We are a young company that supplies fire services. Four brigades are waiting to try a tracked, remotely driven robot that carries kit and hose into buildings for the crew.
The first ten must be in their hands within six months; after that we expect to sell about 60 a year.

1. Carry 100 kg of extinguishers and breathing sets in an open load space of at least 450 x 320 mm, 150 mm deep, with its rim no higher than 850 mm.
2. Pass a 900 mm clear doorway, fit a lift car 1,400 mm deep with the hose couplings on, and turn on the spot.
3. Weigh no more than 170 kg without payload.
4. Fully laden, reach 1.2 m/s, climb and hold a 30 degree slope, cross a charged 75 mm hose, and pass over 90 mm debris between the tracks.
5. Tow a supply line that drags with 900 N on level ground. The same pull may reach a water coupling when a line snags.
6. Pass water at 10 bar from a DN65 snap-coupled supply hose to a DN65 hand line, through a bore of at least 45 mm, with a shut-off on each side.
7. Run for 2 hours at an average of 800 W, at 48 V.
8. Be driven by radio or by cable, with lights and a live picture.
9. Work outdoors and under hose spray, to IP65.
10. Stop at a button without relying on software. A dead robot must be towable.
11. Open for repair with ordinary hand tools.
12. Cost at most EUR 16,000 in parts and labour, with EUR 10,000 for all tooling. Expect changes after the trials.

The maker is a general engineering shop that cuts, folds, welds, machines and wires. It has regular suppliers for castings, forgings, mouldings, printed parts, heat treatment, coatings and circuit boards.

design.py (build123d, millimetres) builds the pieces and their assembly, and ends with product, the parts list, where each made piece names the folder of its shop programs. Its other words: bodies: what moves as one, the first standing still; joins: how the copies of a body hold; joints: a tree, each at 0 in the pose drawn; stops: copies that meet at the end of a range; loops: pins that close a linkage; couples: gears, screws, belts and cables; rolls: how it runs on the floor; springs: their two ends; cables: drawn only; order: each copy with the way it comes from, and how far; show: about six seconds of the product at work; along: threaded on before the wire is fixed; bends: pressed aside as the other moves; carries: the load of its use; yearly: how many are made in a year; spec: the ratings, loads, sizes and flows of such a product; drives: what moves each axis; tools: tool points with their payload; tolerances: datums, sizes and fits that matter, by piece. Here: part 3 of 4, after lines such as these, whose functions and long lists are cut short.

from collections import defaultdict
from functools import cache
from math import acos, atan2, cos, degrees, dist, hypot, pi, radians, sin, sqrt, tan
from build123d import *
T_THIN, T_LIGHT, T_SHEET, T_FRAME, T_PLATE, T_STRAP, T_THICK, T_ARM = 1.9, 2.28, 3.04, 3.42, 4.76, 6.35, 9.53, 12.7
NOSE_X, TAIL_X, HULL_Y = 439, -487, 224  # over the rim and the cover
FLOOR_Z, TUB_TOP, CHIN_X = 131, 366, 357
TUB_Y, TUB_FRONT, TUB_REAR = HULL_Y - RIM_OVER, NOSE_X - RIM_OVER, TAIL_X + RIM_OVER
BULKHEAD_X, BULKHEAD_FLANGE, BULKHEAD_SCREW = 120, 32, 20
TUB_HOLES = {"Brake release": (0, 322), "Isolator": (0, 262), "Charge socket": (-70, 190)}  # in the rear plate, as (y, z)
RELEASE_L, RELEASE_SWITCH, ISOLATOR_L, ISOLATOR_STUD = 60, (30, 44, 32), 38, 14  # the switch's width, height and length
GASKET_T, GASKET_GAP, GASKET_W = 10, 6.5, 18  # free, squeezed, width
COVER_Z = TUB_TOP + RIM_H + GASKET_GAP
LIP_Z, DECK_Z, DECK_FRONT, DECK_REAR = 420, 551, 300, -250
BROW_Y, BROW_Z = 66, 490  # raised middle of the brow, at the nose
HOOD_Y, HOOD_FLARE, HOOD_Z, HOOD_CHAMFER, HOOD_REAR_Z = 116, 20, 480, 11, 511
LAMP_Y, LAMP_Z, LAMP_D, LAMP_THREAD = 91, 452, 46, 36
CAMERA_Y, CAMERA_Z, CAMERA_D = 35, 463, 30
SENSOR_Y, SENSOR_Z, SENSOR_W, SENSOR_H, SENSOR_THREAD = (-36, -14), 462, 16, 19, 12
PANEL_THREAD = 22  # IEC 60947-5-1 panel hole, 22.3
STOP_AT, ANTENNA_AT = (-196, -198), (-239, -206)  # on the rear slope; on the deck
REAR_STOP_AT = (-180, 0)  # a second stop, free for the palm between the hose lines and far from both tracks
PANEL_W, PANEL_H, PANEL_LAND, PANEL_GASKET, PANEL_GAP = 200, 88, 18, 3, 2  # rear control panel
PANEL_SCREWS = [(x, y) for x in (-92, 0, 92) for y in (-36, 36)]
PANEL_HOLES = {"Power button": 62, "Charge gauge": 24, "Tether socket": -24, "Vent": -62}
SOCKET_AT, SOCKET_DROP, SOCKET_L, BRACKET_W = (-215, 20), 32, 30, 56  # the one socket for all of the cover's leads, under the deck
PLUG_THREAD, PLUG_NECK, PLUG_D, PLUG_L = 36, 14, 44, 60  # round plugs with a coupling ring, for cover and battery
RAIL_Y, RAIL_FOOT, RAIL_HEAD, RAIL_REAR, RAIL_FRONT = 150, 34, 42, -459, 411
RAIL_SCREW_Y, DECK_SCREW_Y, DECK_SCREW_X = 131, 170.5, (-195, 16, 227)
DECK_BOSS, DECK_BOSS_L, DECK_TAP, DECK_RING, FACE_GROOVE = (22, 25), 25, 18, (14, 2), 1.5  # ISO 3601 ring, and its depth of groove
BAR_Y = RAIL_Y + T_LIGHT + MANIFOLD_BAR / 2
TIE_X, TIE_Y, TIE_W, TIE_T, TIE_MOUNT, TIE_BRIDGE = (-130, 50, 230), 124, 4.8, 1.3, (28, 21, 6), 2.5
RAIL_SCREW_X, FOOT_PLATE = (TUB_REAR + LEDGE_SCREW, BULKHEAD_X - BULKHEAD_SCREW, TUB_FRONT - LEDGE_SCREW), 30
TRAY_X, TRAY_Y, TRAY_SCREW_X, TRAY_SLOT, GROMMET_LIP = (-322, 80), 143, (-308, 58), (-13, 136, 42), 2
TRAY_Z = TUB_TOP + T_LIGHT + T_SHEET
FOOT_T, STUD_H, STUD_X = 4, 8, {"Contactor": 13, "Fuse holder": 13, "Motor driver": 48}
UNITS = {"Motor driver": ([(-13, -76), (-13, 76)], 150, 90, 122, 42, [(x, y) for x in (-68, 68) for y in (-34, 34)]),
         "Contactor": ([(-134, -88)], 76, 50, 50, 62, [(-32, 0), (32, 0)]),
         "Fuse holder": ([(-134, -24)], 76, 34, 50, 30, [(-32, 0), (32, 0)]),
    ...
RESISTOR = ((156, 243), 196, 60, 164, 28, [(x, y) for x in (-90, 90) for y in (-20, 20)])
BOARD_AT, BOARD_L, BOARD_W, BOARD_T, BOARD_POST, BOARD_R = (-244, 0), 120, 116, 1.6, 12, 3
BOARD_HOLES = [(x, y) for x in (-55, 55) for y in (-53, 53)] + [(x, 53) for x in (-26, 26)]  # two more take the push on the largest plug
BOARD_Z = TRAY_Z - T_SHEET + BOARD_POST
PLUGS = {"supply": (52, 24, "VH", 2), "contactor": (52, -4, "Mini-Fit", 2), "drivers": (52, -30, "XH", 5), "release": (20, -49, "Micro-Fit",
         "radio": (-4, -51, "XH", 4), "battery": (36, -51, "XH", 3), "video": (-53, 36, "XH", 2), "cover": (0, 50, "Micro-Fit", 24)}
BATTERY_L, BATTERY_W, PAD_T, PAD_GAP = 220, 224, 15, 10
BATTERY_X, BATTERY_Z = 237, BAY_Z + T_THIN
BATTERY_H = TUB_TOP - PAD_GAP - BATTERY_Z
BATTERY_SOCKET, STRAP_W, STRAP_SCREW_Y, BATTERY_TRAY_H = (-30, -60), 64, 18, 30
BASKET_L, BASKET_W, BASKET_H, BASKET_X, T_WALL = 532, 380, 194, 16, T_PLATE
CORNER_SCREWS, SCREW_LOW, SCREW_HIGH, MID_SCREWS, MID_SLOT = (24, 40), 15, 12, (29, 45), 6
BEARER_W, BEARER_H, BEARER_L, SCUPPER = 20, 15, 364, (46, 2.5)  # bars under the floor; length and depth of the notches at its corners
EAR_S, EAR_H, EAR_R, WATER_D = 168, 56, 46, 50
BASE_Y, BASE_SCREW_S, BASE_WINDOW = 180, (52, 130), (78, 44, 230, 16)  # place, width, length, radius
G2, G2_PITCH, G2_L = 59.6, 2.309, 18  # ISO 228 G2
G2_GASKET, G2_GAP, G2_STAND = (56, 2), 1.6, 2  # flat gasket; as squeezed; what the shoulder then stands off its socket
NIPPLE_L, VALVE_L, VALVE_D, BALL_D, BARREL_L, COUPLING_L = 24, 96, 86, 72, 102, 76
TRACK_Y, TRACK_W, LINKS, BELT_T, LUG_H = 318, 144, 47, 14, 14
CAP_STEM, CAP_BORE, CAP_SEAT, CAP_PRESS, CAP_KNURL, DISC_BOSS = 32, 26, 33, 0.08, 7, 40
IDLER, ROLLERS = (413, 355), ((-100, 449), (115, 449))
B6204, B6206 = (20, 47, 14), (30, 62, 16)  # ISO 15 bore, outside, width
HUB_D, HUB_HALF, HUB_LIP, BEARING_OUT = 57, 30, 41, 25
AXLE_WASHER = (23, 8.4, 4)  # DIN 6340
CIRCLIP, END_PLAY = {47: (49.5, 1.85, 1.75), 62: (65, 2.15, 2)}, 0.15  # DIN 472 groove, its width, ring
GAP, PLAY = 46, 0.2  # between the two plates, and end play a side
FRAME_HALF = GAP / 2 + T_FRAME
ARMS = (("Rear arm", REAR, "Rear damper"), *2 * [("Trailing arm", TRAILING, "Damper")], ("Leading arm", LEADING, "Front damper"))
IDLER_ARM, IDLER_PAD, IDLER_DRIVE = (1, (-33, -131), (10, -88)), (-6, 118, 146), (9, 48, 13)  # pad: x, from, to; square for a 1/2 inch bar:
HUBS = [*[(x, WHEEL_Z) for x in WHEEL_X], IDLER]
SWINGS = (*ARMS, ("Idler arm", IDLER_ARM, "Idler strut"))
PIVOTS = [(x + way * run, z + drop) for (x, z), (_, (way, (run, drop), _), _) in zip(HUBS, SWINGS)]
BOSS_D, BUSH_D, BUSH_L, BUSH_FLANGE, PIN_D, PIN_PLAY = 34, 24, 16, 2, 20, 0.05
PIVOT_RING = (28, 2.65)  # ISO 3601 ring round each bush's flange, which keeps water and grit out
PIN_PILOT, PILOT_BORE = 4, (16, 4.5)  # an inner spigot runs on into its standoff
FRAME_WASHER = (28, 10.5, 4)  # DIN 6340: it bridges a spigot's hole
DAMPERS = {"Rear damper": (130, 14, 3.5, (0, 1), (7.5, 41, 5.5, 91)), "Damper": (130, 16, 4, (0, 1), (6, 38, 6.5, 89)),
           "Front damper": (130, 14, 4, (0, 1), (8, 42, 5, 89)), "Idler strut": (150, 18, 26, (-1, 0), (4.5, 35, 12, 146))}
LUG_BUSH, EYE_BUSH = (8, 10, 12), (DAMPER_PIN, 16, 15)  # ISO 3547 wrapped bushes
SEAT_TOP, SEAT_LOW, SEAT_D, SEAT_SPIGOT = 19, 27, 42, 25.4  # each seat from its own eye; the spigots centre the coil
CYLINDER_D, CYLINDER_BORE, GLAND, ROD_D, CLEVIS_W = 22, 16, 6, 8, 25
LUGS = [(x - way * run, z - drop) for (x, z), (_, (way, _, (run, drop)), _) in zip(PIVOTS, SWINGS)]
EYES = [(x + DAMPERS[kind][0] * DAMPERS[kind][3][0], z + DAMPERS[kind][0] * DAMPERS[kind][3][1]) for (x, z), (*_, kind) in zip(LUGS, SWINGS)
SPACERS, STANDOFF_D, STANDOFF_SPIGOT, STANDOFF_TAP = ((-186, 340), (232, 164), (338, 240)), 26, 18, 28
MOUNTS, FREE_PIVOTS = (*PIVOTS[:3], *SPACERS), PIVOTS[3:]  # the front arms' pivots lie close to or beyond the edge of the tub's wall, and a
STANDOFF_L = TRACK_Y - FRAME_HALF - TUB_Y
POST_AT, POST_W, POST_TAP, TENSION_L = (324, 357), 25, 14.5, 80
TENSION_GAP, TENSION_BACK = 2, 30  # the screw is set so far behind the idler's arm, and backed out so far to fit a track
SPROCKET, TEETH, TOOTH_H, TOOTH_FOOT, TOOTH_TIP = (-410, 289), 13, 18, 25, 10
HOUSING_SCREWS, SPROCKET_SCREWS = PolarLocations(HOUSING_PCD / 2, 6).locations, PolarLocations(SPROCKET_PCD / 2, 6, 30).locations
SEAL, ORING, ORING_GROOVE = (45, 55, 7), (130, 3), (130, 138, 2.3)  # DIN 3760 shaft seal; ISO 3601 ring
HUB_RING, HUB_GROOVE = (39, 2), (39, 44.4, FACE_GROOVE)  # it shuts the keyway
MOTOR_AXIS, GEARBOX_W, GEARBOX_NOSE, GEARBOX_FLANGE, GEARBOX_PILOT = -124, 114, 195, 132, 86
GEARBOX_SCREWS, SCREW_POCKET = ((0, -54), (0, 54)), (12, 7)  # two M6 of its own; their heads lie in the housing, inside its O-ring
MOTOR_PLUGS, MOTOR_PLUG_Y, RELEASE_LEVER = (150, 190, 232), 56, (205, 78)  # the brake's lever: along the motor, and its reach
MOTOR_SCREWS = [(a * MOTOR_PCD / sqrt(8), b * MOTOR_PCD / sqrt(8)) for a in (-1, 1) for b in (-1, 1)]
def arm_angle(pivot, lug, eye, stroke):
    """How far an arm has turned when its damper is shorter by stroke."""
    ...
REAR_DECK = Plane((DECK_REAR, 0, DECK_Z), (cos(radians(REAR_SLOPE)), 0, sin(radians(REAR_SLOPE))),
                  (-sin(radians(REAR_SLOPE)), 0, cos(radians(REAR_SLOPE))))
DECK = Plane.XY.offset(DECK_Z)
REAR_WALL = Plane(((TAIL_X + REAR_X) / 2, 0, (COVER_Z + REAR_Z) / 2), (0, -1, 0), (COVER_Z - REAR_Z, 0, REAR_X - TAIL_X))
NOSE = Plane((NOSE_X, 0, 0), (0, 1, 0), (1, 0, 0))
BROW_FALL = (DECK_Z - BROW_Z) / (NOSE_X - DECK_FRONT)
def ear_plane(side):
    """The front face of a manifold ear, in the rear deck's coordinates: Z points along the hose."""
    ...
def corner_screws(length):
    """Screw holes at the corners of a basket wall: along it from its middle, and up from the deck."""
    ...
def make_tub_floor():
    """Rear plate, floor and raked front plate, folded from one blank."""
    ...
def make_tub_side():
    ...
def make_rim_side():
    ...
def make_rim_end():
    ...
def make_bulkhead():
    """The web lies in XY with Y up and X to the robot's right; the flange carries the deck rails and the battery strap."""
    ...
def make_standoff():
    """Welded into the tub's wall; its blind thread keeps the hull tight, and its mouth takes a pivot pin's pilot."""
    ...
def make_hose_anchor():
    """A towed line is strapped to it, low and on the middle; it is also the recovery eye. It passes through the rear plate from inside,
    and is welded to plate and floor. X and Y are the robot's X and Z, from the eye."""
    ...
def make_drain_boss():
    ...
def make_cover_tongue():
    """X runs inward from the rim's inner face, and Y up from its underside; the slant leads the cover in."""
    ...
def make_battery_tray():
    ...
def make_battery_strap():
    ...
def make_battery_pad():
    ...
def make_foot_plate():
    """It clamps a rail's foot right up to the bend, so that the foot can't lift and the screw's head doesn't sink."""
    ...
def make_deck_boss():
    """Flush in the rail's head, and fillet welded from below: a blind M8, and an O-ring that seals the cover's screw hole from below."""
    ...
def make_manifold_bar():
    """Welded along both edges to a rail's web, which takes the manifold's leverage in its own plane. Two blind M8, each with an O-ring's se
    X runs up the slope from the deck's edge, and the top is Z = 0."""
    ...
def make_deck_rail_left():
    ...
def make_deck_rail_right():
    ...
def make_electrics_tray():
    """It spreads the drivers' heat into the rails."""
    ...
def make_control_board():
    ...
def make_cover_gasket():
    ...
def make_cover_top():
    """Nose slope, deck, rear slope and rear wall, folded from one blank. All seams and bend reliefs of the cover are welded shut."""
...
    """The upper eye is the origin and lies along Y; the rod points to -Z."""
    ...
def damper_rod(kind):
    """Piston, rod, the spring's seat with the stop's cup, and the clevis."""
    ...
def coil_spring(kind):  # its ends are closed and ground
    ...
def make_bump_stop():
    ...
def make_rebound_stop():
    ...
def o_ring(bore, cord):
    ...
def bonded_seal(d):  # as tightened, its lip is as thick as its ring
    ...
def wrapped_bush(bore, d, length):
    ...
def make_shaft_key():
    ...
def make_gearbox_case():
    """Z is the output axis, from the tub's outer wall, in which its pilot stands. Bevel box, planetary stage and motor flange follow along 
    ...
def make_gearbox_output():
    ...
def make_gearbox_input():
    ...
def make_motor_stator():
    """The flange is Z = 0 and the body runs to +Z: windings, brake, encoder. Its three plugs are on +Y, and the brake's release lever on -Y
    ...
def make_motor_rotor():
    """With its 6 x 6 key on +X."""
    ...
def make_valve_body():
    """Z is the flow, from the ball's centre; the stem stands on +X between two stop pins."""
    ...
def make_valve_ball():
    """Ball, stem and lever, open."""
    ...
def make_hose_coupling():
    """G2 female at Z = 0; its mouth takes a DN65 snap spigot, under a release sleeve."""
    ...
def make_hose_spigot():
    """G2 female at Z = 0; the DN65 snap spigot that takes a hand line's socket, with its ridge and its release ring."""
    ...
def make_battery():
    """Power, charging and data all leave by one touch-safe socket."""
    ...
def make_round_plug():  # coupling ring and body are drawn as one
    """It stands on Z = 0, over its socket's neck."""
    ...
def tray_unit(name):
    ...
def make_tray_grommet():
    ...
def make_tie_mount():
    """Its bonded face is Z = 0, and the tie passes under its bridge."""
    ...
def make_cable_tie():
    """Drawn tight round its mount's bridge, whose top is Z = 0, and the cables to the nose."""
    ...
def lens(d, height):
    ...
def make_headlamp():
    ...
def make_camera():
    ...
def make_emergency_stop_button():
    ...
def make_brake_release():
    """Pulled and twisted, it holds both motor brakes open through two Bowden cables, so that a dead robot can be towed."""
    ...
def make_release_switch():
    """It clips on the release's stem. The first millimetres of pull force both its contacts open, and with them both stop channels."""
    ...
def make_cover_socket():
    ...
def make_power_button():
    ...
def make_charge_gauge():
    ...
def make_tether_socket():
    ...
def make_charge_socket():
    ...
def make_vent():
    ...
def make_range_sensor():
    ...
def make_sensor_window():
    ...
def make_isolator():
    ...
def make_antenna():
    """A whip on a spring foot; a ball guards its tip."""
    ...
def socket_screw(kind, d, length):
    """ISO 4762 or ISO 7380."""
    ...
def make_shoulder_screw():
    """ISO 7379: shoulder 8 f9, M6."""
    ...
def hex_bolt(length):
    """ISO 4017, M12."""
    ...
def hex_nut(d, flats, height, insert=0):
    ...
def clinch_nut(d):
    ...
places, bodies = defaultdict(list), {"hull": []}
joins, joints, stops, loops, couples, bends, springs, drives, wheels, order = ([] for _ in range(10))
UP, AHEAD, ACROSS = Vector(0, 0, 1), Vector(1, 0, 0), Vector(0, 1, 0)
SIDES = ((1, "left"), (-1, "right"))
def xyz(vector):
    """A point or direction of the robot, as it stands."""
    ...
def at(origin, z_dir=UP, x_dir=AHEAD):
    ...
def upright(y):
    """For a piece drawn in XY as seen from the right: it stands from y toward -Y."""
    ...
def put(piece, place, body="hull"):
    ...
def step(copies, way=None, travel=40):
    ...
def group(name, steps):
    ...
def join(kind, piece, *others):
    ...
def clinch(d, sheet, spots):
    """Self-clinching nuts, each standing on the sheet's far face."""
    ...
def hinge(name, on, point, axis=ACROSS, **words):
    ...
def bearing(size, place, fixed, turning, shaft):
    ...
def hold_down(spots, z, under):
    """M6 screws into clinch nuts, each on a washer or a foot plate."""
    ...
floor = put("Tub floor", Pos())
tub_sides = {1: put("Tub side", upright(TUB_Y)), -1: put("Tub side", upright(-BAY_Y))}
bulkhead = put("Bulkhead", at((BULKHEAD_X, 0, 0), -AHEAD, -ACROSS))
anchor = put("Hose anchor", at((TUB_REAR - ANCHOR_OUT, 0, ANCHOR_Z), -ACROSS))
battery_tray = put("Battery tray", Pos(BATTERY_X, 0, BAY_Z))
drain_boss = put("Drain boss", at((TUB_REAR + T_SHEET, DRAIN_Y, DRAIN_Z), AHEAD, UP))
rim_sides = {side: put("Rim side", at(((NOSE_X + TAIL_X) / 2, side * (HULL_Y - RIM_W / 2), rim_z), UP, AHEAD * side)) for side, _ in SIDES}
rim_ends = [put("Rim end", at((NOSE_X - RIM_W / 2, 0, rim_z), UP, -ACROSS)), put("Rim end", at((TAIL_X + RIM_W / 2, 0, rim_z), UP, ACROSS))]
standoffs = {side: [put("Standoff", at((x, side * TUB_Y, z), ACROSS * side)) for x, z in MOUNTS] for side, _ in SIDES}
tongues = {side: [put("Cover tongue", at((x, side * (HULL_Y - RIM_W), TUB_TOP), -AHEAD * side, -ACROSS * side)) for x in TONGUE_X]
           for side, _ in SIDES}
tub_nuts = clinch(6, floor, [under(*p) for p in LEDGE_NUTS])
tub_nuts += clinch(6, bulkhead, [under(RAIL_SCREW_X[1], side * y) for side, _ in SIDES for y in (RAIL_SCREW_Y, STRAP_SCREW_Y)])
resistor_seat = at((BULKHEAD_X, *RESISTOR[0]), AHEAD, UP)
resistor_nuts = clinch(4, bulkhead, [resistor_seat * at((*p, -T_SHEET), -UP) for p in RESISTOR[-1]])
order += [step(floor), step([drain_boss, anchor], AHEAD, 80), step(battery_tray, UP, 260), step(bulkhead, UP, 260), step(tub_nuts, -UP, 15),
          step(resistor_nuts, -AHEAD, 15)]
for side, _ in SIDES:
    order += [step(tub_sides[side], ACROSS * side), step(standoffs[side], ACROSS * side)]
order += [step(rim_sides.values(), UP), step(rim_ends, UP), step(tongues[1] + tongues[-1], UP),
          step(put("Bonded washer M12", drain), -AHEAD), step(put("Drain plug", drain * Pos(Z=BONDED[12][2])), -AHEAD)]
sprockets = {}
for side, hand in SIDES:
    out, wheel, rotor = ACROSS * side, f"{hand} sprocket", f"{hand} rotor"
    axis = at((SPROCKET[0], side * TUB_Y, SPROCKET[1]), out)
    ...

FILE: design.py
# ---- Running gear: each side is built on the bench, then bolted to the standoffs
def wheel_set(name, carrier, hub, centre, out, piece):
    """Axle, bearings and twin discs in a hub. Gives its steps, and its discs."""
    axis = at(centre, out)
    axle = put("Wheel axle", axis, name)
    inner, outer = [bearing(6204, axis * Pos(Z=z), carrier, name, axle) for z in (-BEARING_OUT, BEARING_OUT - B6204[2])]
    clip = put("Circlip 47", axis * Pos(Z=BEARING_OUT + END_PLAY), carrier)
    join("snap", hub, clip)
    steps, discs = [step(group(name + " axle", [step(axle), step(inner, -out), step(outer, out)]), out, 80), step(clip, out)], []
    for way in (out, -out):
        end = at(centre, way)
        disc = put(piece, end, name)
        steps += [step(disc, way, 30), step(put("Axle washer", end * Pos(Z=CAP_SEAT), name), way, 50),
                  step(put("Button screw M8x16, thread lock", end * Pos(Z=CAP_SEAT + AXLE_WASHER[2]), name), way, 60)]
        discs.append(disc)
    cap = put("Wheel cap", axis, name)
    join("press", discs[0], cap)
    hinge(name, carrier, centre)
    return [*steps, step(cap, out, 50)], discs


def sprung_arm(k, arm, tag, spot, out, **words):
    """Arm k of a side with its bushes and its coil-over unit. Gives its group, its plate and its hub."""
    (piece, (way, *_), kind), pivot, cylinder, rod = SWINGS[k], PIVOTS[k], f"damper {tag}", f"damper rod {tag}"
    (_, bump, droop, *_), (seat, end) = DAMPERS[kind], damper_levels(kind)
    top, lug = spot(EYES[k]), spot(LUGS[k])
    along, swing = (top - lug).normalized(), [arm_angle(pivot, LUGS[k], EYES[k], stroke) for stroke in (-droop, bump)]
    plate = put(piece, at(spot(pivot), -ACROSS * way, AHEAD * way), arm)
    boss, hub = put("Arm boss", at(spot(pivot), out), arm), put("Wheel hub", at(spot(HUBS[k]), out), arm)
    bushes = [put("Pivot bush", at(spot(pivot, face * (GAP / 2 - PLAY - BUSH_FLANGE)), out * face), arm) for face in (-1, 1)]
    lug_bush = put("Lug bush", at(lug, out), arm)
    rings = [put("Pivot O-ring", at(spot(pivot, face * (GAP - PLAY - BUSH_FLANGE) / 2), out), arm) for face in (-1, 1)]
    join("weld", plate, boss, hub)
    join("press", boss, *bushes)
    join("press", plate, lug_bush)
    weldment = group(f"arm {tag}", [step(plate), step([boss, hub], out, 60), step(bushes[0], -out, 30), step([bushes[1], lug_bush], out, 30),
                                    step(rings[0], -out, 10), step(rings[1], out, 10)])
    damper = [put(f"{kind} {name}", at(top + along * z, along, ACROSS.cross(along)), body)
              for name, z, body in (("body", 0, cylinder), ("rod", 0, rod), ("spring", seat, rod), ("bump stop", seat, rod),
                                    ("rebound stop", end + GLAND, cylinder))]
    eye_bushes = [put("Eye bush", at(spot(EYES[k], face * (GAP / 2 - 2 * PLAY - EYE_BUSH[2] / 2)), out), cylinder) for face in (-1, 1)]
    join("press", damper[0], *eye_bushes)
    bolt, back = put("Shoulder screw", at(lug + out * (CLEVIS_W / 2), out), rod), at(lug - out * (CLEVIS_W / 2), -out)
    strut = group(cylinder, [step(weldment), step(damper, along), step(eye_bushes[0], -out, 20), step(eye_bushes[1], out, 20), step(bolt, out),
                             step(put("Washer M6", back, rod), -out), step(put("Lock nut M6", back * Pos(Z=1.6), rod), -out)])
    # The spring holds the arm against the robot's weight or the track's pull
    hinge(arm, "hull", spot(pivot), (lug - spot(pivot)).cross(along).normalized(), range=swing, holds_by="load", **words)
    hinge(cylinder, "hull", top)
    joints.append({"name": rod, "type": "slide", "on": cylinder, "moves": rod, "at": xyz(top), "axis": xyz(along), "range": [-droop, bump], **words})
    loops.append({"between": [rod, arm], "at": xyz(lug), "axis": xyz(ACROSS)})
    springs.append({"copy": damper[2], "from": [cylinder, xyz(top - along * SEAT_TOP)], "to": [rod, xyz(top + along * seat)]})
    stops.extend({"joint": arm, "at": angle, "between": [damper[1], other]} for angle, other in zip(swing, (damper[4], damper[0])))
    bends.append([damper[3], damper[0]])
    return strut, plate, hub


for side, hand in SIDES:
    out, y = ACROSS * side, side * TRACK_Y
    spot = lambda p, v=0: Vector(p[0], y + side * v, p[1])
    plates = [put("Frame plate", upright(y + way * side * (GAP + T_FRAME) / 2 + T_FRAME / 2)) for way in (-1, 1)]
    track = put("Track", Pos(Y=y))
    pins = [put("Pivot pin", at(spot(p), out)) for p in MOUNTS] + [put("Arm pin", at(spot(p), out)) for p in FREE_PIVOTS]
    damper_pins = [put("Damper pin", at(spot(p), out)) for p in EYES]
    roller_hubs = [put("Roller hub", at(spot(p), out)) for p in ROLLERS]
    post = put("Tension post", at(spot(POST_AT), out))
    short_screws = {way: [put("Button screw M8x16, thread lock", at(spot(p, way * FRAME_HALF), out * way)) for p in (*EYES, POST_AT)] for way in (-1, 1)}
    # The tension screw is the idler's backstop: it takes the track's pull in braking and reversing. Its lock nut is slackened first
    tension, screw, backed_out = f"{hand} tension", f"{hand} tension screw", round(-TENSION_BACK * 360 / 1.75)
    head = spot((PIVOTS[4][0] + IDLER_PAD[0] - TENSION_GAP - TENSION_L, POST_AT[1]))
    tension_screw = put("Tension screw M12x80", at(head, -AHEAD, UP), screw)
    lock_nut = put("Thin nut M12", at(spot(POST_AT) - AHEAD * (POST_W / 2), -AHEAD, UP))
    joints.append({"name": screw, "type": "screw", "on": "hull", "moves": screw, "at": xyz(head), "axis": xyz(AHEAD), "pitch": 1.75,
                   "range": [backed_out, round(TENSION_GAP * 360 / 1.75)]})
    gear = [step(plates[0]), step([post, *damper_pins], out, 20), step(short_screws[-1], -out), step([*pins, *roller_hubs], out, 20),
            step(group(screw, [step(tension_screw), step(lock_nut, AHEAD, 90)]), -AHEAD, 70)]
    running, rolling = [], []
    for k in range(len(ARMS)):
        tag = f"{hand} {k + 1}"
        strut, _, hub = sprung_arm(k, f"arm {tag}", tag, spot, out)
        steps, discs = wheel_set(f"road wheel {tag}", f"arm {tag}", hub, spot(HUBS[k]), out, "Wheel disc")
        gear.append(step(strut, out, 90))
        running += steps
        rolling.append((f"road wheel {tag}", discs))
        wheels.append([f"road wheel {tag}", *discs])
    strut, idler_arm, hub = sprung_arm(len(ARMS), tension, f"{hand} idler", spot, out, after={screw: backed_out})
    stops.append({"joint": screw, "at": round(TENSION_GAP * 360 / 1.75), "between": [tension_screw, idler_arm]})
    gear += [step(strut, out, 90), step(plates[1], out), step(short_screws[1], out)]
    washer_at = lambda p, way=1: at(spot(p, way * FRAME_HALF), out * way)
    gear += [step([put("Washer M10", washer_at(p)) for p in FREE_PIVOTS], out),
             step([put("Screw M10x80, thread lock", washer_at(p) * Pos(Z=FRAME_WASHER[2])) for p in FREE_PIVOTS], out, 90),
             step([put("Washer M10", washer_at(p, -1)) for p in FREE_PIVOTS], -out),
             step([put("Lock nut M10", washer_at(p, -1) * Pos(Z=FRAME_WASHER[2])) for p in FREE_PIVOTS], -out)]
    for name, carrier, seat, centre, piece in ((f"{hand} idler", tension, hub, IDLER, "Wheel disc"),
                                               *[(f"top roller {hand} {k + 1}", "hull", roller_hubs[k], p, "Roller disc") for k, p in enumerate(ROLLERS)]):
        steps, discs = wheel_set(name, carrier, seat, spot(centre), out, piece)
        running += steps
        rolling.append((name, discs))
    for name, discs in rolling:
        couples.append({"follows": name, "drive": f"{hand} sprocket", "between": [discs[0], sprockets[side]], "belt": track})
    long_washers = [put("Washer M10", washer_at(p)) for p in MOUNTS]
    long_screws = [put("Screw M10x80, thread lock", washer_at(p) * Pos(Z=FRAME_WASHER[2])) for p in MOUNTS]
    order += [step(group(f"{hand} running gear", gear + running), out, 200), step(long_washers, out), step(long_screws, out, 90),
              {"put": [track], "in_place": "wound"}]


def panel_mount(steps, plane, sheet, thread, *pieces, travel=70):
    """A unit goes in from the front, and its ring nut from behind."""
    steps.append(step([put(piece, plane.location) for piece in pieces], plane.z_dir, travel))
    steps.append(step(put(f"Ring nut M{thread}", plane.location * at((0, 0, -sheet), -UP)), -plane.z_dir, travel - 10))


# ---- Isolator, charge socket, brake release, braking resistor, battery, deck rails, electrics tray: all of the 48 V wiring is in the tub
tub_hole = {name: Plane((TUB_REAR, *place), UP if name == "Brake release" else ACROSS, -AHEAD) for name, place in TUB_HOLES.items()}
order += [{"put": [put("Isolator", tub_hole["Isolator"].offset(-T_SHEET).location)], "path": [xyz(AHEAD * 100), xyz(UP * 160)]},
          step(put(f"Ring nut M{PANEL_THREAD}", tub_hole["Isolator"].location), -AHEAD, 50)]
panel_mount(order, tub_hole["Charge socket"], T_SHEET, PANEL_THREAD, "Charge socket")
order[-1] = {"put": order[-1]["put"], "path": [xyz(AHEAD * 110), xyz(ACROSS * -TUB_HOLES["Charge socket"][0]), xyz(UP * 240)]}
panel_mount(order, tub_hole["Brake release"], T_SHEET, PANEL_THREAD, "Brake release", travel=80)
release_switch = put("Release switch", tub_hole["Brake release"].offset(-RELEASE_L).location)
join("clamp", release_switch, "Brake release-1")
order.append(step(release_switch, AHEAD, 50))
order += [{"put": [put("Braking resistor", resistor_seat)], "path": [xyz(AHEAD * 10), xyz(UP * 240)]},
          step([put("Screw M4x10, thread lock", resistor_seat * Pos(*p, FOOT_T)) for p in RESISTOR[-1]], AHEAD)]
battery, pad = put("Battery", Pos(BATTERY_X, 0, BATTERY_Z)), put("Battery pad", Pos(BATTERY_X, 0, TUB_TOP - PAD_T))
strap = put("Battery strap", Pos(sum(RAIL_SCREW_X[1:]) / 2, 0, TUB_TOP))
join("glue", strap, pad)

order += [step(battery, UP, 270), step(group("strap", [step(strap), step(pad, -UP)]), UP),
          *hold_down([(x, side * STRAP_SCREW_Y) for x in RAIL_SCREW_X[1:] for side, _ in SIDES], TUB_TOP + T_STRAP, "Washer M6")]
deck_rings = []
for side, hand in SIDES:
    rail = put(f"Deck rail {hand}", Pos(Y=side * RAIL_Y))
    below = clinch(6, rail, [at((x, side * RAIL_SCREW_Y, TUB_TOP), -UP) for x in TRAY_SCREW_X])
    seats = [DECK.location * Pos(x, side * DECK_SCREW_Y, -T_THIN) for x in DECK_SCREW_X]
    bar_at = REAR_DECK.location * Pos(0, side * BAR_Y, -T_THIN)
    bosses, bar = [put("Deck boss", seat) for seat in seats], put("Manifold bar", bar_at)
    join("weld", rail, *bosses, bar)
    for plane, spots in ((DECK, seats), (REAR_DECK, [bar_at * Pos(X=-s) for s in BASE_SCREW_S])):
        deck_rings.append(step([put("Deck O-ring", seat * Pos(Z=-FACE_GROOVE / 2)) for seat in spots], plane.z_dir, 10))
    order += [step(group(f"{hand} rail", [step(rail), step(bosses, -UP, 20), step(bar, ACROSS * side), step(below, -UP, 20)]), UP),
              *hold_down([(x, side * RAIL_SCREW_Y) for x in RAIL_SCREW_X], TUB_TOP + T_LIGHT, "Foot plate")]
tray = put("Electrics tray", Pos(Z=TRAY_Z - T_SHEET))
units = [put(name, Pos(*p, TRAY_Z)) for name, (spots, *_) in UNITS.items() for p in spots]
unit_holes = [(x + a, y + b) for spots, *_, screws in UNITS.values() for x, y in spots for a, b in screws]
board_holes = [(BOARD_AT[0] + x, BOARD_AT[1] + y) for x, y in BOARD_HOLES]
posts = [put("Board standoff", Pos(*p, TRAY_Z - T_SHEET)) for p in board_holes]
grommet = put("Tray grommet", Pos(TRAY_SLOT[0], 0, TRAY_Z - T_SHEET))
join("press", tray, *posts)
join("snap", tray, grommet)
order += [step(group("electrics", [step(tray), step(grommet, UP, 20),
                                   step(posts + clinch(4, tray, [at((*p, TRAY_Z - T_SHEET), -UP) for p in unit_holes]), -UP, 20), step(units, UP),
                                   step([put("Screw M4x10, thread lock", Pos(*p, TRAY_Z + FOOT_T)) for p in unit_holes], UP),
                                   step(put("Control board", Pos(*BOARD_AT, BOARD_Z)), UP),
                                   step([put("Screw M3x8", Pos(*p, BOARD_Z + BOARD_T)) for p in board_holes], UP)]), UP, 200),
          *hold_down([(x, side * RAIL_SCREW_Y) for x in TRAY_SCREW_X for side, _ in SIDES], TRAY_Z, "Washer M6")]
battery_socket = Plane((BATTERY_X + BATTERY_SOCKET[0], BATTERY_SOCKET[1], BATTERY_Z + BATTERY_H))
order.append(step(put("Battery plug", battery_socket.location), UP))  # last in and first out: without it nothing is live

# ---- Cover: TIG welded and ground flush, then fitted out and wired on the bench. It stands on the track to take its plug, and is then laid on
top, nose, hood = put("Cover top", Pos()), put("Nose plate", NOSE.location), put("Lamp hood", Pos())
walls = {side: put(f"Cover side {hand}", Pos(Y=side * HULL_Y)) for side, hand in SIDES}
roof = put("Brow roof", at((NOSE_X, 0, BROW_Z), (BROW_FALL, 0, 1), (-1, 0, BROW_FALL)))
flared = {side: Plane((NOSE_X - T_THIN, side * HOOD_Y, 0), (-cos(radians(HOOD_FLARE)), side * sin(radians(HOOD_FLARE)), 0),
                      (side * sin(radians(HOOD_FLARE)), cos(radians(HOOD_FLARE)), 0)) for side, _ in SIDES}
hood_cheeks = [put("Hood cheek", flared[side].offset(-T_THIN * (side > 0)).location) for side, _ in SIDES]
brow_cheeks = [put("Brow cheek", upright(y)) for y in (BROW_Y, T_THIN - BROW_Y)]
join("weld", top, *walls.values(), nose, hood, *hood_cheeks, *brow_cheeks, roof)
join("weld", nose, *walls.values(), hood, roof, *hood_cheeks, *brow_cheeks)
join("weld", hood, *hood_cheeks, *brow_cheeks)
join("weld", roof, *brow_cheeks)
cover = [step(top), step(walls[1], ACROSS), step(walls[-1], -ACROSS), step(nose, AHEAD), step(hood_cheeks, UP), step(hood, UP), step(brow_cheeks, UP),
         step(roof, UP)]
on = lambda plane, x, y: Plane(plane.location * Pos(x, y))
for side, _ in SIDES:
    panel_mount(cover, on(NOSE, side * LAMP_Y, LAMP_Z), T_THIN, LAMP_THREAD, "Headlamp", "Headlamp lens")
panel_mount(cover, on(NOSE, CAMERA_Y, CAMERA_Z), T_THIN, PANEL_THREAD, "Camera", "Camera window")
for y in SENSOR_Y:
    panel_mount(cover, on(NOSE, y, SENSOR_Z), T_THIN, SENSOR_THREAD, "Range sensor", "Sensor window")
panel_mount(cover, on(REAR_DECK, *REAR_STOP_AT), T_THIN, PANEL_THREAD, "Emergency stop button", travel=50)
for plane, neck, name in ((on(REAR_DECK, *STOP_AT), PANEL_THREAD, "Emergency stop button"), (on(DECK, *ANTENNA_AT), SENSOR_THREAD, "Antenna")):
    panel_mount(cover, plane, T_THIN, neck, name)
    cover[-1] = {"put": cover[-1]["put"], "path": [xyz(plane.z_dir * -50), xyz((AHEAD + ACROSS) * 60), xyz(UP * -120)]}
panel_face = REAR_WALL.offset(PANEL_GAP + T_SHEET)
panel = [step(put("Rear panel", REAR_WALL.offset(PANEL_GAP).location))]
for name, x in PANEL_HOLES.items():
    panel_mount(panel, on(panel_face, x, 0), T_SHEET, SENSOR_THREAD if name == "Vent" else PANEL_THREAD, name)
panel_bosses = [put("Panel boss", REAR_WALL.location * Pos(*p, PANEL_GAP)) for p in PANEL_SCREWS]
cover_socket = Plane((*SOCKET_AT, DECK_Z - SOCKET_DROP), AHEAD, -ACROSS)
bracket = put("Socket bracket", cover_socket.location)
join("weld", top, *panel_bosses, bracket)
cover[1:1] = [step(panel_bosses, -REAR_WALL.z_dir, 10), step(bracket, -UP)]
panel_mount(cover, cover_socket, T_SHEET, PLUG_THREAD, "Cover socket")
for x in TIE_X:
    pad_at = at((x, TIE_Y, DECK_Z - T_THIN), -UP)
    mount, tie = put("Tie mount", pad_at), put("Cable tie", pad_at * Pos(Z=TIE_MOUNT[2]))
    join("glue", top, mount)
    join("tie", mount, tie)
    cover += [step(mount, -UP), {"put": [tie], "in_place": "tied"}]
cover += [step(put("Panel gasket", REAR_WALL.offset((PANEL_GAP - PANEL_GASKET) / 2).location), REAR_WALL.z_dir),
          step(group("rear panel", panel), REAR_WALL.z_dir, 70),
          step([put("Screw M4x10, thread lock", panel_face.location * Pos(*p)) for p in PANEL_SCREWS], REAR_WALL.z_dir),
          step(put("Cover plug", cover_socket.offset(3).location), -ACROSS)]
gasket = put("Cover gasket", Pos((NOSE_X + TAIL_X) / 2, 0, COVER_Z - (GASKET_T + GASKET_GAP) / 2))
join("glue", gasket, *rim_sides.values(), *rim_ends)
order += [step(gasket, UP, 200), *deck_rings, step(group("cover", cover), UP, 200)]

# ---- Basket: its six screws draw floor, bearers and cover down on to the rails
seat = Pos(BASKET_X, 0, DECK_Z)
pan_floor = put("Basket floor", seat * Pos(Z=BEARER_H))
basket, angles = [step(pan_floor)], []
for z in (SCREW_LOW, BASKET_H - SCREW_HIGH):
    for a, b, turn in ((-1, -1, 0), (1, -1, 90), (1, 1, 180), (-1, 1, 270)):
        corner = seat * Pos(a * (BASKET_L / 2 - T_WALL), b * (BASKET_W / 2 - T_WALL), z) * Rot(Z=turn)
        angle, steps = put("Corner angle", corner), []
        for leg, way in ((AHEAD, ACROSS), (ACROSS, AHEAD)):
            spots = [corner * at(leg * (inset - T_WALL) + way * T_LIGHT, way, UP) for inset in CORNER_SCREWS]
            steps.append(step(clinch(5, angle, spots), Plane(spots[0]).z_dir, 10))
        angles.append(step(group(f"corner {len(angles) + 1}", [step(angle), *steps]), -UP if z == SCREW_LOW else UP))
for wall, _ in WALLS:
    basket.append(step(clinch(5, pan_floor, [seat * wall.location * at((0, z, -T_WALL - T_LIGHT), -UP) for z in MID_SCREWS]), -wall.z_dir, 10))
for wall, length in WALLS:
    basket.append(step(put("Basket side" if length == BASKET_L else "Basket end", seat * wall.offset(-T_WALL).location), wall.z_dir))
basket += angles
for wall, length in WALLS:
    spots = [*corner_screws(length), *[(0, z) for z in MID_SCREWS]]
    basket.append(step([put("Button screw M5x10, thread lock", seat * wall.location * Pos(*p)) for p in spots], wall.z_dir, 20))
order += [step([put("Basket bearer", Pos(x, 0, DECK_Z)) for x in DECK_SCREW_X], UP), step(group("basket", basket), UP),
          step([put("Button screw M8x35, thread lock", Pos(x, side * DECK_SCREW_Y, DECK_Z + BEARER_H + T_LIGHT)) for x in DECK_SCREW_X
                for side, _ in SIDES], UP, 45)]

# ---- Hose manifold: TIG welded, and screwed through the cover to the bars on the rails
base, pipe = put("Manifold base", REAR_DECK.location), put("Manifold pipe", REAR_DECK.location)
manifold, hose, mouths = [step(base), step(pipe, REAR_DECK.z_dir + REAR_DECK.x_dir)], [], {}
for side, hand in SIDES:
    root = REAR_DECK.location * ear_plane(side).location * Pos(Z=T_PLATE)
    way, ball = Plane(root).z_dir, root * Pos(Z=NIPPLE_L + G2_STAND + VALVE_L / 2)
    nipple = put("Manifold nipple", root)
    join("weld", base, nipple)
    manifold.append(step(nipple, way))
    valve = [put("Valve body", ball), put("Valve ball", ball, f"{hand} valve")]
    tail = ball * Pos(Z=VALVE_L / 2 + G2_STAND)
    head, deep = tail * Pos(Z=BARREL_L + G2_STAND), G2_L - G2_GAP / 2
    gaskets = [put("Hose gasket", place * Pos(Z=z - G2_GASKET[1] / 2))
               for place, z in ((ball, deep - VALVE_L / 2), (ball, VALVE_L / 2 - deep), (head, deep))]
    barrel, coupling = put("Coupling barrel", tail), put("Hose spigot" if side > 0 else "Hose coupling", head)
    hose += [step(copy, way) for copy in (gaskets[0], valve, gaskets[1], barrel, gaskets[2], coupling)]
    hinge(f"{hand} valve", "hull", ball.position, REAR_DECK.z_dir, range=[0, 90], holds_by=valve)
    stops += [{"joint": f"{hand} valve", "at": end, "between": valve} for end in (0, 90)]
    mouths[side] = xyz((head * Pos(Z=COUPLING_L - 10)).position)
join("weld", base, pipe)
order += [step(group("manifold", manifold + hose), REAR_DECK.z_dir, 60),
          step([put("Button screw M8x20, thread lock", REAR_DECK.location * Pos(-s, side * BAR_Y, T_PLATE)) for s in BASE_SCREW_S
                for side, _ in SIDES], REAR_DECK.z_dir, 30)]

# ---------------------------------------------------------------- wiring
def lead(d, finish, *corners):
    """A cable along straight runs, with bends of a little over three diameters."""
    corners = [Vector(c) for c in corners]
    ways = [(b - a).normalized() for a, b in zip(corners, corners[1:])]
    points = [(corners[0], ways[0])]
    for corner, before, after in zip(corners[1:], ways, ways[1:]):
        reach = 3.3 * d * tan(radians(before.get_angle(after)) / 2)
        points += [(corner - before * reach, before), (corner + after * reach, after)]
    points.append((corners[-1], ways[-1]))
    return {"d": d, "finish": finish, "through": [["hull", xyz(point), xyz(way)] for point, way in points]}


def arch(d, finish, start, end, height):
    """Up from one terminal, across, and down on to the other."""
    return lead(d, finish, start, (start.X, start.Y, height), (end.X, end.Y, height), end)


def lid(name, x=0, y=0, k=0):
    """A point on top of a unit on the tray."""
    spots, *_, height, _ = UNITS[name]
    return Vector(spots[k][0] + x, spots[k][1] + y, TRAY_Z + height)


def stud(name, end, k=0):
    return lid(name, end * STUD_X[name], 0, k) + UP * STUD_H


def plug(name):
    x, y, *_ = PLUGS[name]
    return Vector(BOARD_AT[0] + x, BOARD_AT[1] + y, BOARD_Z + BOARD_T)


def from_socket(d, k, lane, *corners):
    """From contact k of ten behind the cover's socket, out to y = lane, and on through corners."""
    pin = cover_socket.from_local_coords(Vector(11, 0, -SOCKET_L).rotate(Axis.Z, 36 * k))
    return lead(d, SIGNAL, pin, (pin.X, lane, pin.Z), *corners)


def to_nose(d, k, y, z, depth):
    """Along the ties under the deck, and down to a unit in the nose."""
    lane, high = TIE_Y + 4.1 * k, DECK_Z - T_THIN - TIE_MOUNT[2] - 2.3
    return from_socket(d, k, lane, (TIE_X[0] - 24, lane, high), (TIE_X[-1] + 30, lane, high), (NOSE_X - depth - 50, y, z), (NOSE_X - depth, y, z))


def to_panel(d, k, name, depth):
    tail, knee = (panel_face.from_local_coords((PANEL_HOLES[name], 0, -depth - more)) for more in (0, 20))
    return from_socket(d, k, 56 + 5 * k, (-300, 56 + 5 * k, 500), (-370, tail.Y, 500), knee, tail)


def service_loop(d, drop, end):
    """From the cover's plug, round a loop that lets the cover be lifted off and stood on a track, and down on to a terminal."""
    start = cover_socket.from_local_coords((0, -drop, 3 + PLUG_L))
    return lead(d, SIGNAL, start, (start.X, LOOP[1], start.Z), (*LOOP, start.Z), (LOOP[0], end.Y, start.Z), (end.X, end.Y, start.Z), end)


def to_isolator(side, start, height):
    """Back over the tray, and down between the gearboxes."""
    end = tub_hole["Isolator"].from_local_coords((side * ISOLATOR_STUD, 0, -T_SHEET - ISOLATOR_L - STUD_H))
    return lead(10, PLUS, start, (start.X, start.Y, height), (RISER_X, end.Y, height), (RISER_X, end.Y, end.Z), end)


PLUS, MINUS, PHASES, SIGNAL = "red rubber", "black rubber", "orange rubber", "grey rubber"
LOOP, RISER_X = (40, -120), -372
pack = lambda x, y: battery_socket.from_local_coords((x, y, PLUG_L))
stop_tail = lambda place, y=0: [REAR_DECK.from_local_coords((place[0], place[1] + y, -depth)) for depth in (40, 60)]
antenna_tail, (resistor_y, resistor_z) = DECK.from_local_coords((*ANTENNA_AT, -20)), RESISTOR[0]
charge, charge_tail = pack(0, -13), tub_hole["Charge socket"].from_local_coords((0, 0, -26))
switch_tail, release_plug = tub_hole["Brake release"].from_local_coords((RELEASE_SWITCH[1] / 2 - 6, 0, -RELEASE_L)), plug("release")
# 48 V rail: battery (40 Ah, 120 A, 200 A for 10 s) > touch-safe plug > 150 A fuse > isolator > contactor (both 200 A) > two drivers (40 A,
#     80 A peak each). 25 mm2 to the contactor, 10 mm2 to each driver and back. Above 56 V the left driver's chopper puts the link on the
#     braking resistor. The charge socket goes through the same plug to the pack's fused port. No 48 V lead enters the cover.
# 12 V rail: 5 A control fuse behind the isolator > converter (8 A, current limited) > control board (3 A, fuse 5 A). There each outside branch
#     has a very fast fuse of its own, in a holder: each lamp (0.85 A, fuse 1.5), the tether (0.1 A, fuse 0.5), and video encoder, camera, gauge and
#     range sensors (0.6 A, fuse 1). A short clears in 7 ms: controller and radio ride it out behind a diode and 1000 uF, and the contactor's coil on
#     its flywheel diode. Radio (0.25 A) and coil (0.35 A) have a resettable fuse each.
# 5 V and 3.3 V rails: regulators on the board (0.1 A) > controller, tilt sensor, CAN, RS-485; a second 5 V regulator > two range sensors.
# Each motor: three phase wires of 6 mm2, a brake cable and an encoder cable to its driver.
# CAN joins controller, drivers, the battery's management board and the gauge, which shows the pack's own count of its charge; the controller
#     sends that on by radio. The tether has an RS-485 line of its own. The power button asks the controller to close the contactor.
# The two stop buttons and the brake release's switch lie in series, in two channels: one in the contactor's coil, the other in both drivers'
#     STO and brake supply. So the spring brakes close without firmware, and nothing can drive while they are held open by hand.
# The controller reads pitch from the tilt sensor, and takes the drives' torque off as soon as a snagged line lifts the nose.
# All of the cover's leads end in one socket; the camera is fed through its coaxial lead.
# The encoder sends the picture to the radio, and by two pairs of wires through the cover's plug to the tether.
# Cables of several cores are drawn as one, and lugs and small plugs are left off
cables = [
    arch(10, PLUS, pack(-10, 3), stud("Fuse holder", 1), 484),
    to_isolator(1, stud("Fuse holder", -1), 452), to_isolator(-1, stud("Contactor", -1), 478),
    arch(6.5, PLUS, stud("Contactor", 1), stud("Motor driver", -1, 0), 464), arch(6.5, PLUS, stud("Contactor", 1), stud("Motor driver", -1, 1), 466),
    arch(6.5, MINUS, pack(10, -6), stud("Motor driver", 1, 0), 470), arch(6.5, MINUS, pack(10, 6), stud("Motor driver", 1, 1), 462),
    arch(3, PLUS, stud("Contactor", -1), lid("Control fuse", 18, 0), 454), arch(3, PLUS, lid("Control fuse", -14, 0), lid("Converter", 12, -28), 416),
    arch(3, MINUS, stud("Motor driver", 1, 1), lid("Converter", 12, 38), 442),
    lead(6, MINUS, charge, (charge.X, charge.Y, 440), (60, -46, 440), (-340, -46, 440), (-340, -30, 360), (-340, -30, charge_tail.Z),
         (-410, charge_tail.Y, charge_tail.Z), charge_tail),
    arch(4, SIGNAL, pack(-2, 13), plug("battery"), 447),
    arch(4.5, MINUS, lid("Converter", -12, -20), plug("supply"), 428), arch(3.5, SIGNAL, plug("contactor"), lid("Contactor", -14, 14), 461),
    arch(5, SIGNAL, plug("drivers"), lid("Motor driver", -48, 30, 0), 432),
    arch(5, SIGNAL, lid("Motor driver", 48, 30, 0), lid("Motor driver", 48, -30, 1), 432),
    arch(4, SIGNAL, plug("radio"), lid("Radio", 0, 10), 420), arch(3.5, SIGNAL, plug("video"), lid("Video sender", -10, -10), 420),
    arch(3, SIGNAL, lid("Video sender", -28, 0), lid("Radio", -28, 0), 410),
    lead(5, SIGNAL, switch_tail, (-345, 0, switch_tail.Z), (-345, 0, 428), (release_plug.X, release_plug.Y, 428), release_plug),
    service_loop(9, -6, plug("cover")), service_loop(3, 3, lid("Video sender", 24, -10)), service_loop(3, 8, lid("Radio", 32, 10)),
    service_loop(3.5, 13, lid("Video sender", 24, 8)),
    to_nose(4, -2, -LAMP_Y, LAMP_Z, 42), to_nose(3.5, -1, SENSOR_Y[0], SENSOR_Z, 36), to_nose(3.5, 0, SENSOR_Y[1], SENSOR_Z, 36),
    to_nose(4, 1, CAMERA_Y, CAMERA_Z, 40), to_nose(4, 2, LAMP_Y, LAMP_Z, 42),
    to_panel(3.5, 3, "Power button", 34), to_panel(4, 4, "Charge gauge", 30), to_panel(5, 6, "Tether socket", 26),
    from_socket(4, 5, 81, (-330, 81, 490), (-360, 0, 447), *stop_tail(REAR_STOP_AT)[::-1]),
    lead(4, SIGNAL, *stop_tail(STOP_AT), (-424, -166, 442), (-440, -166, 480), (-440, -60, 480), (-402, -36, 447), *stop_tail(REAR_STOP_AT, -5)[::-1]),
    # The antenna's lead passes behind the rail, so that it lifts off with the cover
    from_socket(3, 7, 104, (-444, 104, 464), (-444, -176, 464), (-300, -186, 490), (*ANTENNA_AT, 490), antenna_tail),
    lead(6, PHASES, (BULKHEAD_X, resistor_y, resistor_z + 50), (BULKHEAD_X - 50, resistor_y, resistor_z + 50), (BULKHEAD_X - 50, 4, resistor_z + 50),
         (36, 4, TUB_TOP - 24), (36, 4, TRAY_Z + 26), (36, 32, TRAY_Z + 26)),
]
for side, _ in SIDES:
    power, brake, encoder = MOTOR_PLUGS
    flange_x, motor_y = SPROCKET[0] + GEARBOX_NOSE, side * (TUB_Y + MOTOR_AXIS)
    for z, d, finish in (*[(power + shift, 5, PHASES) for shift in (-5.5, 0, 5.5)], (brake, 4, MINUS), (encoder, 6, SIGNAL)):
        x, low, high = flange_x + z, SPROCKET[1] + MOTOR_PLUG_Y + 8, TRAY_Z + 26
        cables.append(lead(d, finish, (x, motor_y - side * 13, low), (x, side * 4.5, low), (x, side * 4.5, high), (x, side * 32, high)))
    knob = tub_hole["Brake release"].from_local_coords((0, side * 4, -RELEASE_L))
    lever = Vector(flange_x + RELEASE_LEVER[0], motor_y, SPROCKET[1] - RELEASE_LEVER[1])
    cables.append(lead(5, MINUS, knob, knob + AHEAD * 60, (flange_x - 40, side * 12, lever.Z), lever - AHEAD * 110, lever))  # Bowden cable

STEEL, STRONG, C45, STAINLESS, PIN = "mild steel S235", "structural steel S355", "steel C45", "stainless steel 304", "stainless steel 420"
AL_SHEET, AL_BAR = "aluminium 5052-H32", "aluminium 6061-T6"
RED, GREY, PALE, BLUE, BLACK = "#e2281c paint", "#c9cac0 paint", "#eeeee4 paint", "#8aa0b0 paint", "#1f1f1b paint"
ANODISED, FLAKE = "#1d1d1a anodised aluminium", "black zinc flake steel"
MOTOR = "brushless servo motor 48 V 1500 W 3000 rpm 4.77 N m, with 8 N m spring brake, hand release and 2500-line encoder"
GEARBOX = "right-angle gearbox 25:1, planetary and bevel stage, 260 N m, hollow shaft 28"
COIL_OVER = {kind: f"coil-over damper {length} mm, stroke {bump + droop}, with bump and rebound rubbers; chrome-silicon spring wire {wire}, "
                   f"outer {outside}, {coils} active coils, free length {free}, ends ground"
             for kind, (length, bump, droop, _, (wire, outside, coils, free)) in DAMPERS.items()}
VALVE, LAMP = "ball valve G2, 16 bar, PTFE seats", "sealed LED headlamp 12 V 10 W, with gasket"
CAMERA, SENSOR = "sealed camera 12 V 2 W, with O-ring", "infrared range sensor 5 V, analogue, with gasket"
GEARBOX_THREADS = [{"male": False, "d": 8, "pitch": 1.25, "from": [p.position.X, p.position.Y, -T_PLATE],
                    "to": [p.position.X, p.position.Y, -T_PLATE - 16]} for p in HOUSING_SCREWS]
GEARBOX_THREADS += [{"male": False, "d": 6, "pitch": 1, "from": [x, y, -T_PLATE], "to": [x, y, -T_PLATE - 16]} for x, y in GEARBOX_SCREWS]
GEARBOX_THREADS += [{"male": False, "d": 8, "pitch": 1.25, "from": [GEARBOX_NOSE, y, MOTOR_AXIS + z], "to": [GEARBOX_NOSE - 18, y, MOTOR_AXIS + z]}
                    for y, z in MOTOR_SCREWS]


def thread(d, pitch, start, end, male=False):
    return {"male": male, "d": d, "pitch": pitch, "from": [0, 0, start], "to": [0, 0, end]}


def made(folder, material, finish, *threads):
    return {"folder": folder, "material": material, "finish": finish, **({"threads": list(threads)} if threads else {})}


def unit(name, finish, grams, material=None, **words):
    return {"bought": name, "finish": finish, "grams": grams, **({"material": material} if material else {}), **words}


def coil_over(kind, body, rod, spring):
    """The five parts of one unit, with the grams of the first three."""
    name = COIL_OVER[kind]
    return {f"{kind} body": unit(name, ANODISED, body), f"{kind} rod": unit(name, "blackened steel", rod),
            f"{kind} spring": unit(name, "#3a3a36 paint", spring, "spring steel"), f"{kind} bump stop": unit(name, "black rubber", 3.5, "rubber"),
            f"{kind} rebound stop": unit(name, "black rubber", 0.5, "rubber")}


def drive(turned, lifted=None):
    move = {f"arm {hand} {k}": 8 * (k == lifted) for _, hand in SIDES for k in (1, 2, 3, 4)}
    return move | {f"{hand} sprocket": turned for _, hand in SIDES}


def copies(piece, shape):
    return [place * shape for place in places[piece]]


if __name__ == "__main__":
    assembly = Compound(children=[
        *copies("Tub floor", make_tub_floor()),  # Tub floor
        *copies("Tub side", make_tub_side()),  # Tub side
        *copies("Rim side", make_rim_side()),  # Rim side
        *copies("Rim end", make_rim_end()),  # Rim end
        *copies("Bulkhead", make_bulkhead()),  # Bulkhead
        *copies("Standoff", make_standoff()),  # Standoff
        *copies("Drain boss", make_drain_boss()),  # Drain boss
        *copies("Hose anchor", make_hose_anchor()),  # Hose anchor
        *copies("Cover tongue", make_cover_tongue()),  # Cover tongue
        *copies("Battery tray", make_battery_tray()),  # Battery tray
        *copies("Battery strap", make_battery_strap()),  # Battery strap
        *copies("Battery pad", make_battery_pad()),  # Battery pad
        *copies("Deck rail left", make_deck_rail_left()),  # Deck rail left
        *copies("Deck rail right", make_deck_rail_right()),  # Deck rail right
        *copies("Foot plate", make_foot_plate()),  # Foot plate
        *copies("Deck boss", make_deck_boss()),  # Deck boss
        *copies("Manifold bar", make_manifold_bar()),  # Manifold bar
        *copies("Electrics tray", make_electrics_tray()),  # Electrics tray
        *copies("Control board", make_control_board()),  # Control board
        *copies("Cover gasket", make_cover_gasket()),  # Cover gasket
        *copies("Cover top", make_cover_top()),  # Cover top
        *copies("Cover side left", make_cover_side_left()),  # Cover side left
        *copies("Cover side right", make_cover_side_right()),  # Cover side right
        *copies("Nose plate", make_nose_plate()),  # Nose plate
        *copies("Lamp hood", make_lamp_hood()),  # Lamp hood
        *copies("Hood cheek", make_hood_cheek()),  # Hood cheek
        *copies("Brow roof", make_brow_roof()),  # Brow roof
        *copies("Brow cheek", make_brow_cheek()),  # Brow cheek
        *copies("Panel boss", make_panel_boss()),  # Panel boss
        *copies("Rear panel", make_rear_panel()),  # Rear panel
        *copies("Panel gasket", make_panel_gasket()),  # Panel gasket
        *copies("Socket bracket", make_socket_bracket()),  # Socket bracket
        *copies("Basket side", make_basket_side()),  # Basket side
        *copies("Basket end", make_basket_end()),  # Basket end
        *copies("Basket floor", make_basket_floor()),  # Basket floor
        *copies("Basket bearer", make_basket_bearer()),  # Basket bearer
        *copies("Corner angle", make_corner_angle()),  # Corner angle
        *copies("Manifold base", make_manifold_base()),  # Manifold base
        *copies("Manifold pipe", make_manifold_pipe()),  # Manifold pipe
        *copies("Manifold nipple", make_manifold_nipple()),  # Manifold nipple
        *copies("Coupling barrel", make_coupling_barrel()),  # Coupling barrel
        *copies("Frame plate", make_frame_plate()),  # Frame plate
        *copies("Pivot pin", make_pivot_pin()),  # Pivot pin
        *copies("Arm pin", make_arm_pin()),  # Arm pin
        *copies("Damper pin", make_damper_pin()),  # Damper pin
        *copies("Rear arm", make_rear_arm()),  # Rear arm
        *copies("Trailing arm", make_trailing_arm()),  # Trailing arm
        *copies("Leading arm", make_leading_arm()),  # Leading arm
        *copies("Idler arm", make_idler_arm()),  # Idler arm
        *copies("Arm boss", make_arm_boss()),  # Arm boss
        *copies("Wheel hub", make_wheel_hub()),  # Wheel hub
        *copies("Tension post", make_tension_post()),  # Tension post
        *copies("Roller hub", make_roller_hub()),  # Roller hub
        *copies("Wheel axle", make_wheel_axle()),  # Wheel axle
        *copies("Wheel disc", make_wheel_disc()),  # Wheel disc
        *copies("Roller disc", make_roller_disc()),  # Roller disc
        *copies("Wheel cap", make_wheel_cap()),  # Wheel cap
        *copies("Drive housing", make_drive_housing()),  # Drive housing
        *copies("Drive shaft", make_drive_shaft()),  # Drive shaft
        *copies("Sprocket hub", make_sprocket_hub()),  # Sprocket hub
        *copies("Sprocket", make_sprocket()),  # Sprocket
        *copies("End washer", make_end_washer()),  # End washer
        *copies("Track", make_track()),  # Track
        *copies("Bearing 6204 inner ring", bearing_ring(B6204, False)),  # Bearing 6204 inner ring
        *copies("Bearing 6204 outer ring", bearing_ring(B6204, True)),  # Bearing 6204 outer ring
        *copies("Bearing 6206 inner ring", bearing_ring(B6206, False)),  # Bearing 6206 inner ring
        *copies("Bearing 6206 outer ring", bearing_ring(B6206, True)),  # Bearing 6206 outer ring
        *copies("Circlip 47", circlip(47)),  # Circlip 47
        *copies("Circlip 62", circlip(62)),  # Circlip 62
        *copies("Pivot bush", make_pivot_bush()),  # Pivot bush
        *copies("Damper body", damper_body("Damper")),  # Damper body
        *copies("Damper rod", damper_rod("Damper")),  # Damper rod
        *copies("Damper spring", coil_spring("Damper")),  # Damper spring
        *copies("Damper bump stop", make_bump_stop()),  # Damper bump stop
        *copies("Damper rebound stop", make_rebound_stop()),  # Damper rebound stop
        *copies("Rear damper body", damper_body("Rear damper")),  # Rear damper body
        *copies("Rear damper rod", damper_rod("Rear damper")),  # Rear damper rod
        *copies("Rear damper spring", coil_spring("Rear damper")),  # Rear damper spring
        *copies("Rear damper bump stop", make_bump_stop()),  # Rear damper bump stop
        *copies("Rear damper rebound stop", make_rebound_stop()),  # Rear damper rebound stop
        *copies("Front damper body", damper_body("Front damper")),  # Front damper body
        *copies("Front damper rod", damper_rod("Front damper")),  # Front damper rod
        *copies("Front damper spring", coil_spring("Front damper")),  # Front damper spring
        *copies("Front damper bump stop", make_bump_stop()),  # Front damper bump stop
        *copies("Front damper rebound stop", make_rebound_stop()),  # Front damper rebound stop
        *copies("Idler strut body", damper_body("Idler strut")),  # Idler strut body

        *copies("Idler strut rod", damper_rod("Idler strut")),  # Idler strut rod
        *copies("Idler strut spring", coil_spring("Idler strut")),  # Idler strut spring
        *copies("Idler strut bump stop", make_bump_stop()),  # Idler strut bump stop
        *copies("Idler strut rebound stop", make_rebound_stop()),  # Idler strut rebound stop
        *copies("Shaft seal", ring(SEAL[1], SEAL[0], 0, SEAL[2])),  # Shaft seal
        *copies("Housing O-ring", o_ring(*ORING)),  # Housing O-ring
        *copies("Hub O-ring", o_ring(*HUB_RING)),  # Hub O-ring
        *copies("Deck O-ring", o_ring(*DECK_RING)),  # Deck O-ring
        *copies("Pivot O-ring", o_ring(*PIVOT_RING)),  # Pivot O-ring
        *copies("Bonded washer M8", bonded_seal(8)),  # Bonded washer M8
        *copies("Bonded washer M10", bonded_seal(10)),  # Bonded washer M10
        *copies("Bonded washer M12", bonded_seal(12)),  # Bonded washer M12
        *copies("Hose gasket", ring(G2_GASKET[0], WATER_D, 0, G2_GASKET[1])),  # Hose gasket
        *copies("Lug bush", wrapped_bush(*LUG_BUSH)),  # Lug bush
        *copies("Eye bush", wrapped_bush(*EYE_BUSH)),  # Eye bush
        *copies("Shaft key", make_shaft_key()),  # Shaft key
        *copies("Gearbox case", make_gearbox_case()),  # Gearbox case
        *copies("Gearbox output", make_gearbox_output()),  # Gearbox output
        *copies("Gearbox input", make_gearbox_input()),  # Gearbox input
        *copies("Motor stator", make_motor_stator()),  # Motor stator
        *copies("Motor rotor", make_motor_rotor()),  # Motor rotor
        *copies("Valve body", make_valve_body()),  # Valve body
        *copies("Valve ball", make_valve_ball()),  # Valve ball
        *copies("Hose coupling", make_hose_coupling()),  # Hose coupling
        *copies("Hose spigot", make_hose_spigot()),  # Hose spigot
        *copies("Battery", make_battery()),  # Battery
        *copies("Battery plug", make_round_plug()),  # Battery plug
        *copies("Cover plug", make_round_plug()),  # Cover plug
        *copies("Cover socket", make_cover_socket()),  # Cover socket
        *copies("Motor driver", tray_unit("Motor driver")),  # Motor driver
        *copies("Contactor", tray_unit("Contactor")),  # Contactor
        *copies("Fuse holder", tray_unit("Fuse holder")),  # Fuse holder
        *copies("Control fuse", tray_unit("Control fuse")),  # Control fuse
        *copies("Braking resistor", tray_unit("Braking resistor")),  # Braking resistor
        *copies("Brake release", make_brake_release()),  # Brake release
        *copies("Release switch", make_release_switch()),  # Release switch
        *copies("Tray grommet", make_tray_grommet()),  # Tray grommet
        *copies("Tie mount", make_tie_mount()),  # Tie mount
        *copies("Cable tie", make_cable_tie()),  # Cable tie
        *copies("Converter", tray_unit("Converter")),  # Converter
        *copies("Radio", tray_unit("Radio")),  # Radio
        *copies("Video sender", tray_unit("Video sender")),  # Video sender
        *copies("Headlamp", make_headlamp()),  # Headlamp
        *copies("Headlamp lens", lens(LAMP_D - 10, 7)),  # Headlamp lens
        *copies("Camera", make_camera()),  # Camera
        *copies("Camera window", lens(CAMERA_D - 5, 4)),  # Camera window
        *copies("Range sensor", make_range_sensor()),  # Range sensor
        *copies("Sensor window", make_sensor_window()),  # Sensor window
        *copies("Emergency stop button", make_emergency_stop_button()),  # Emergency stop button
        *copies("Antenna", make_antenna()),  # Antenna
        *copies("Isolator", make_isolator()),  # Isolator
        *copies("Power button", make_power_button()),  # Power button
        *copies("Charge gauge", make_charge_gauge()),  # Charge gauge
        *copies("Tether socket", make_tether_socket()),  # Tether socket
        *copies("Charge socket", make_charge_socket()),  # Charge socket
        *copies("Vent", make_vent()),  # Vent
        *copies("Ring nut M36", ring(LAMP_THREAD + 7, LAMP_THREAD, 0, 5)),  # Ring nut M36
        *copies("Ring nut M22", ring(PANEL_THREAD + 7, PANEL_THREAD, 0, 5)),  # Ring nut M22
        *copies("Ring nut M12", ring(SENSOR_THREAD + 6, SENSOR_THREAD, 0, 4)),  # Ring nut M12
        *copies("Screw M3x8", socket_screw("ISO4762", 3, 8)),  # Screw M3x8
        *copies("Screw M4x10, thread lock", socket_screw("ISO4762", 4, 10)),  # Screw M4x10, thread lock
        *copies("Screw M6x16, thread lock", socket_screw("ISO4762", 6, 16)),  # Screw M6x16, thread lock
        *copies("Screw M8x20, thread lock", socket_screw("ISO4762", 8, 20)),  # Screw M8x20, thread lock
        *copies("Screw M8x25, thread lock", socket_screw("ISO4762", 8, 25)),  # Screw M8x25, thread lock
        *copies("Screw M8x30, thread lock", socket_screw("ISO4762", 8, 30)),  # Screw M8x30, thread lock
        *copies("Shoulder screw", make_shoulder_screw()),  # Shoulder screw
        *copies("Screw M10x25, thread lock", socket_screw("ISO4762", 10, 25)),  # Screw M10x25, thread lock
        *copies("Screw M10x80, thread lock", socket_screw("ISO4762", 10, 80)),  # Screw M10x80, thread lock
        *copies("Button screw M5x10, thread lock", socket_screw("ISO7380", 5, 10)),  # Button screw M5x10, thread lock
        *copies("Button screw M8x16, thread lock", socket_screw("ISO7380", 8, 16)),  # Button screw M8x16, thread lock
        *copies("Button screw M8x20, thread lock", socket_screw("ISO7380", 8, 20)),  # Button screw M8x20, thread lock
        *copies("Button screw M8x35, thread lock", socket_screw("ISO7380", 8, 35)),  # Button screw M8x35, thread lock
        *copies("Tension screw M12x80", hex_bolt(TENSION_L)),  # Tension screw M12x80
        *copies("Drain plug", hex_bolt(16)),  # Drain plug
        *copies("Thin nut M12", hex_nut(12, 18, 6)),  # Thin nut M12
        *copies("Lock nut M6", hex_nut(6, 10, 5.2, 1.8)),  # Lock nut M6
        *copies("Lock nut M10", hex_nut(10, 16, 8.4, 3)),  # Lock nut M10
        *copies("Washer M6", ring(12, 6.4, 0, 1.6)),  # Washer M6
        *copies("Axle washer", ring(*AXLE_WASHER[:2], 0, AXLE_WASHER[2])),  # Axle washer
        *copies("Washer M10", ring(*FRAME_WASHER[:2], 0, FRAME_WASHER[2])),  # Washer M10
        *copies("Clinch nut M4", clinch_nut(4)),  # Clinch nut M4
        *copies("Clinch nut M5", clinch_nut(5)),  # Clinch nut M5
        *copies("Clinch nut M6", clinch_nut(6)),  # Clinch nut M6
        *copies("Board standoff", ring(4.2, 3, 0, BOARD_POST)),  # Board standoff
    ])

product = {
    "name": "Tracked firefighting transport robot",
    "yearly": 60,
    "pieces": {
        "Tub floor": made("tub_floor", STEEL, GREY),
        "Tub side": made("tub_side", STEEL, GREY),
        "Rim side": made("rim_side", STEEL, PALE),
        "Rim end": made("rim_end", STEEL, PALE),
        "Bulkhead": made("bulkhead", STEEL, GREY),
        "Standoff": made("standoff", STEEL, GREY, thread(10, 1.5, STANDOFF_L - PILOT_BORE[1], STANDOFF_L - STANDOFF_TAP)),
        "Drain boss": made("drain_boss", STEEL, GREY),
        "Hose anchor": made("hose_anchor", STRONG, GREY),
        "Cover tongue": made("cover_tongue", STEEL, GREY),
        "Battery tray": made("battery_tray", STEEL, GREY),
        "Battery strap": made("battery_strap", AL_SHEET, "aluminium"),
        "Battery pad": made("battery_pad", "foam", "black foam"),
        "Deck rail left": made("deck_rail_left", AL_SHEET, "aluminium"),
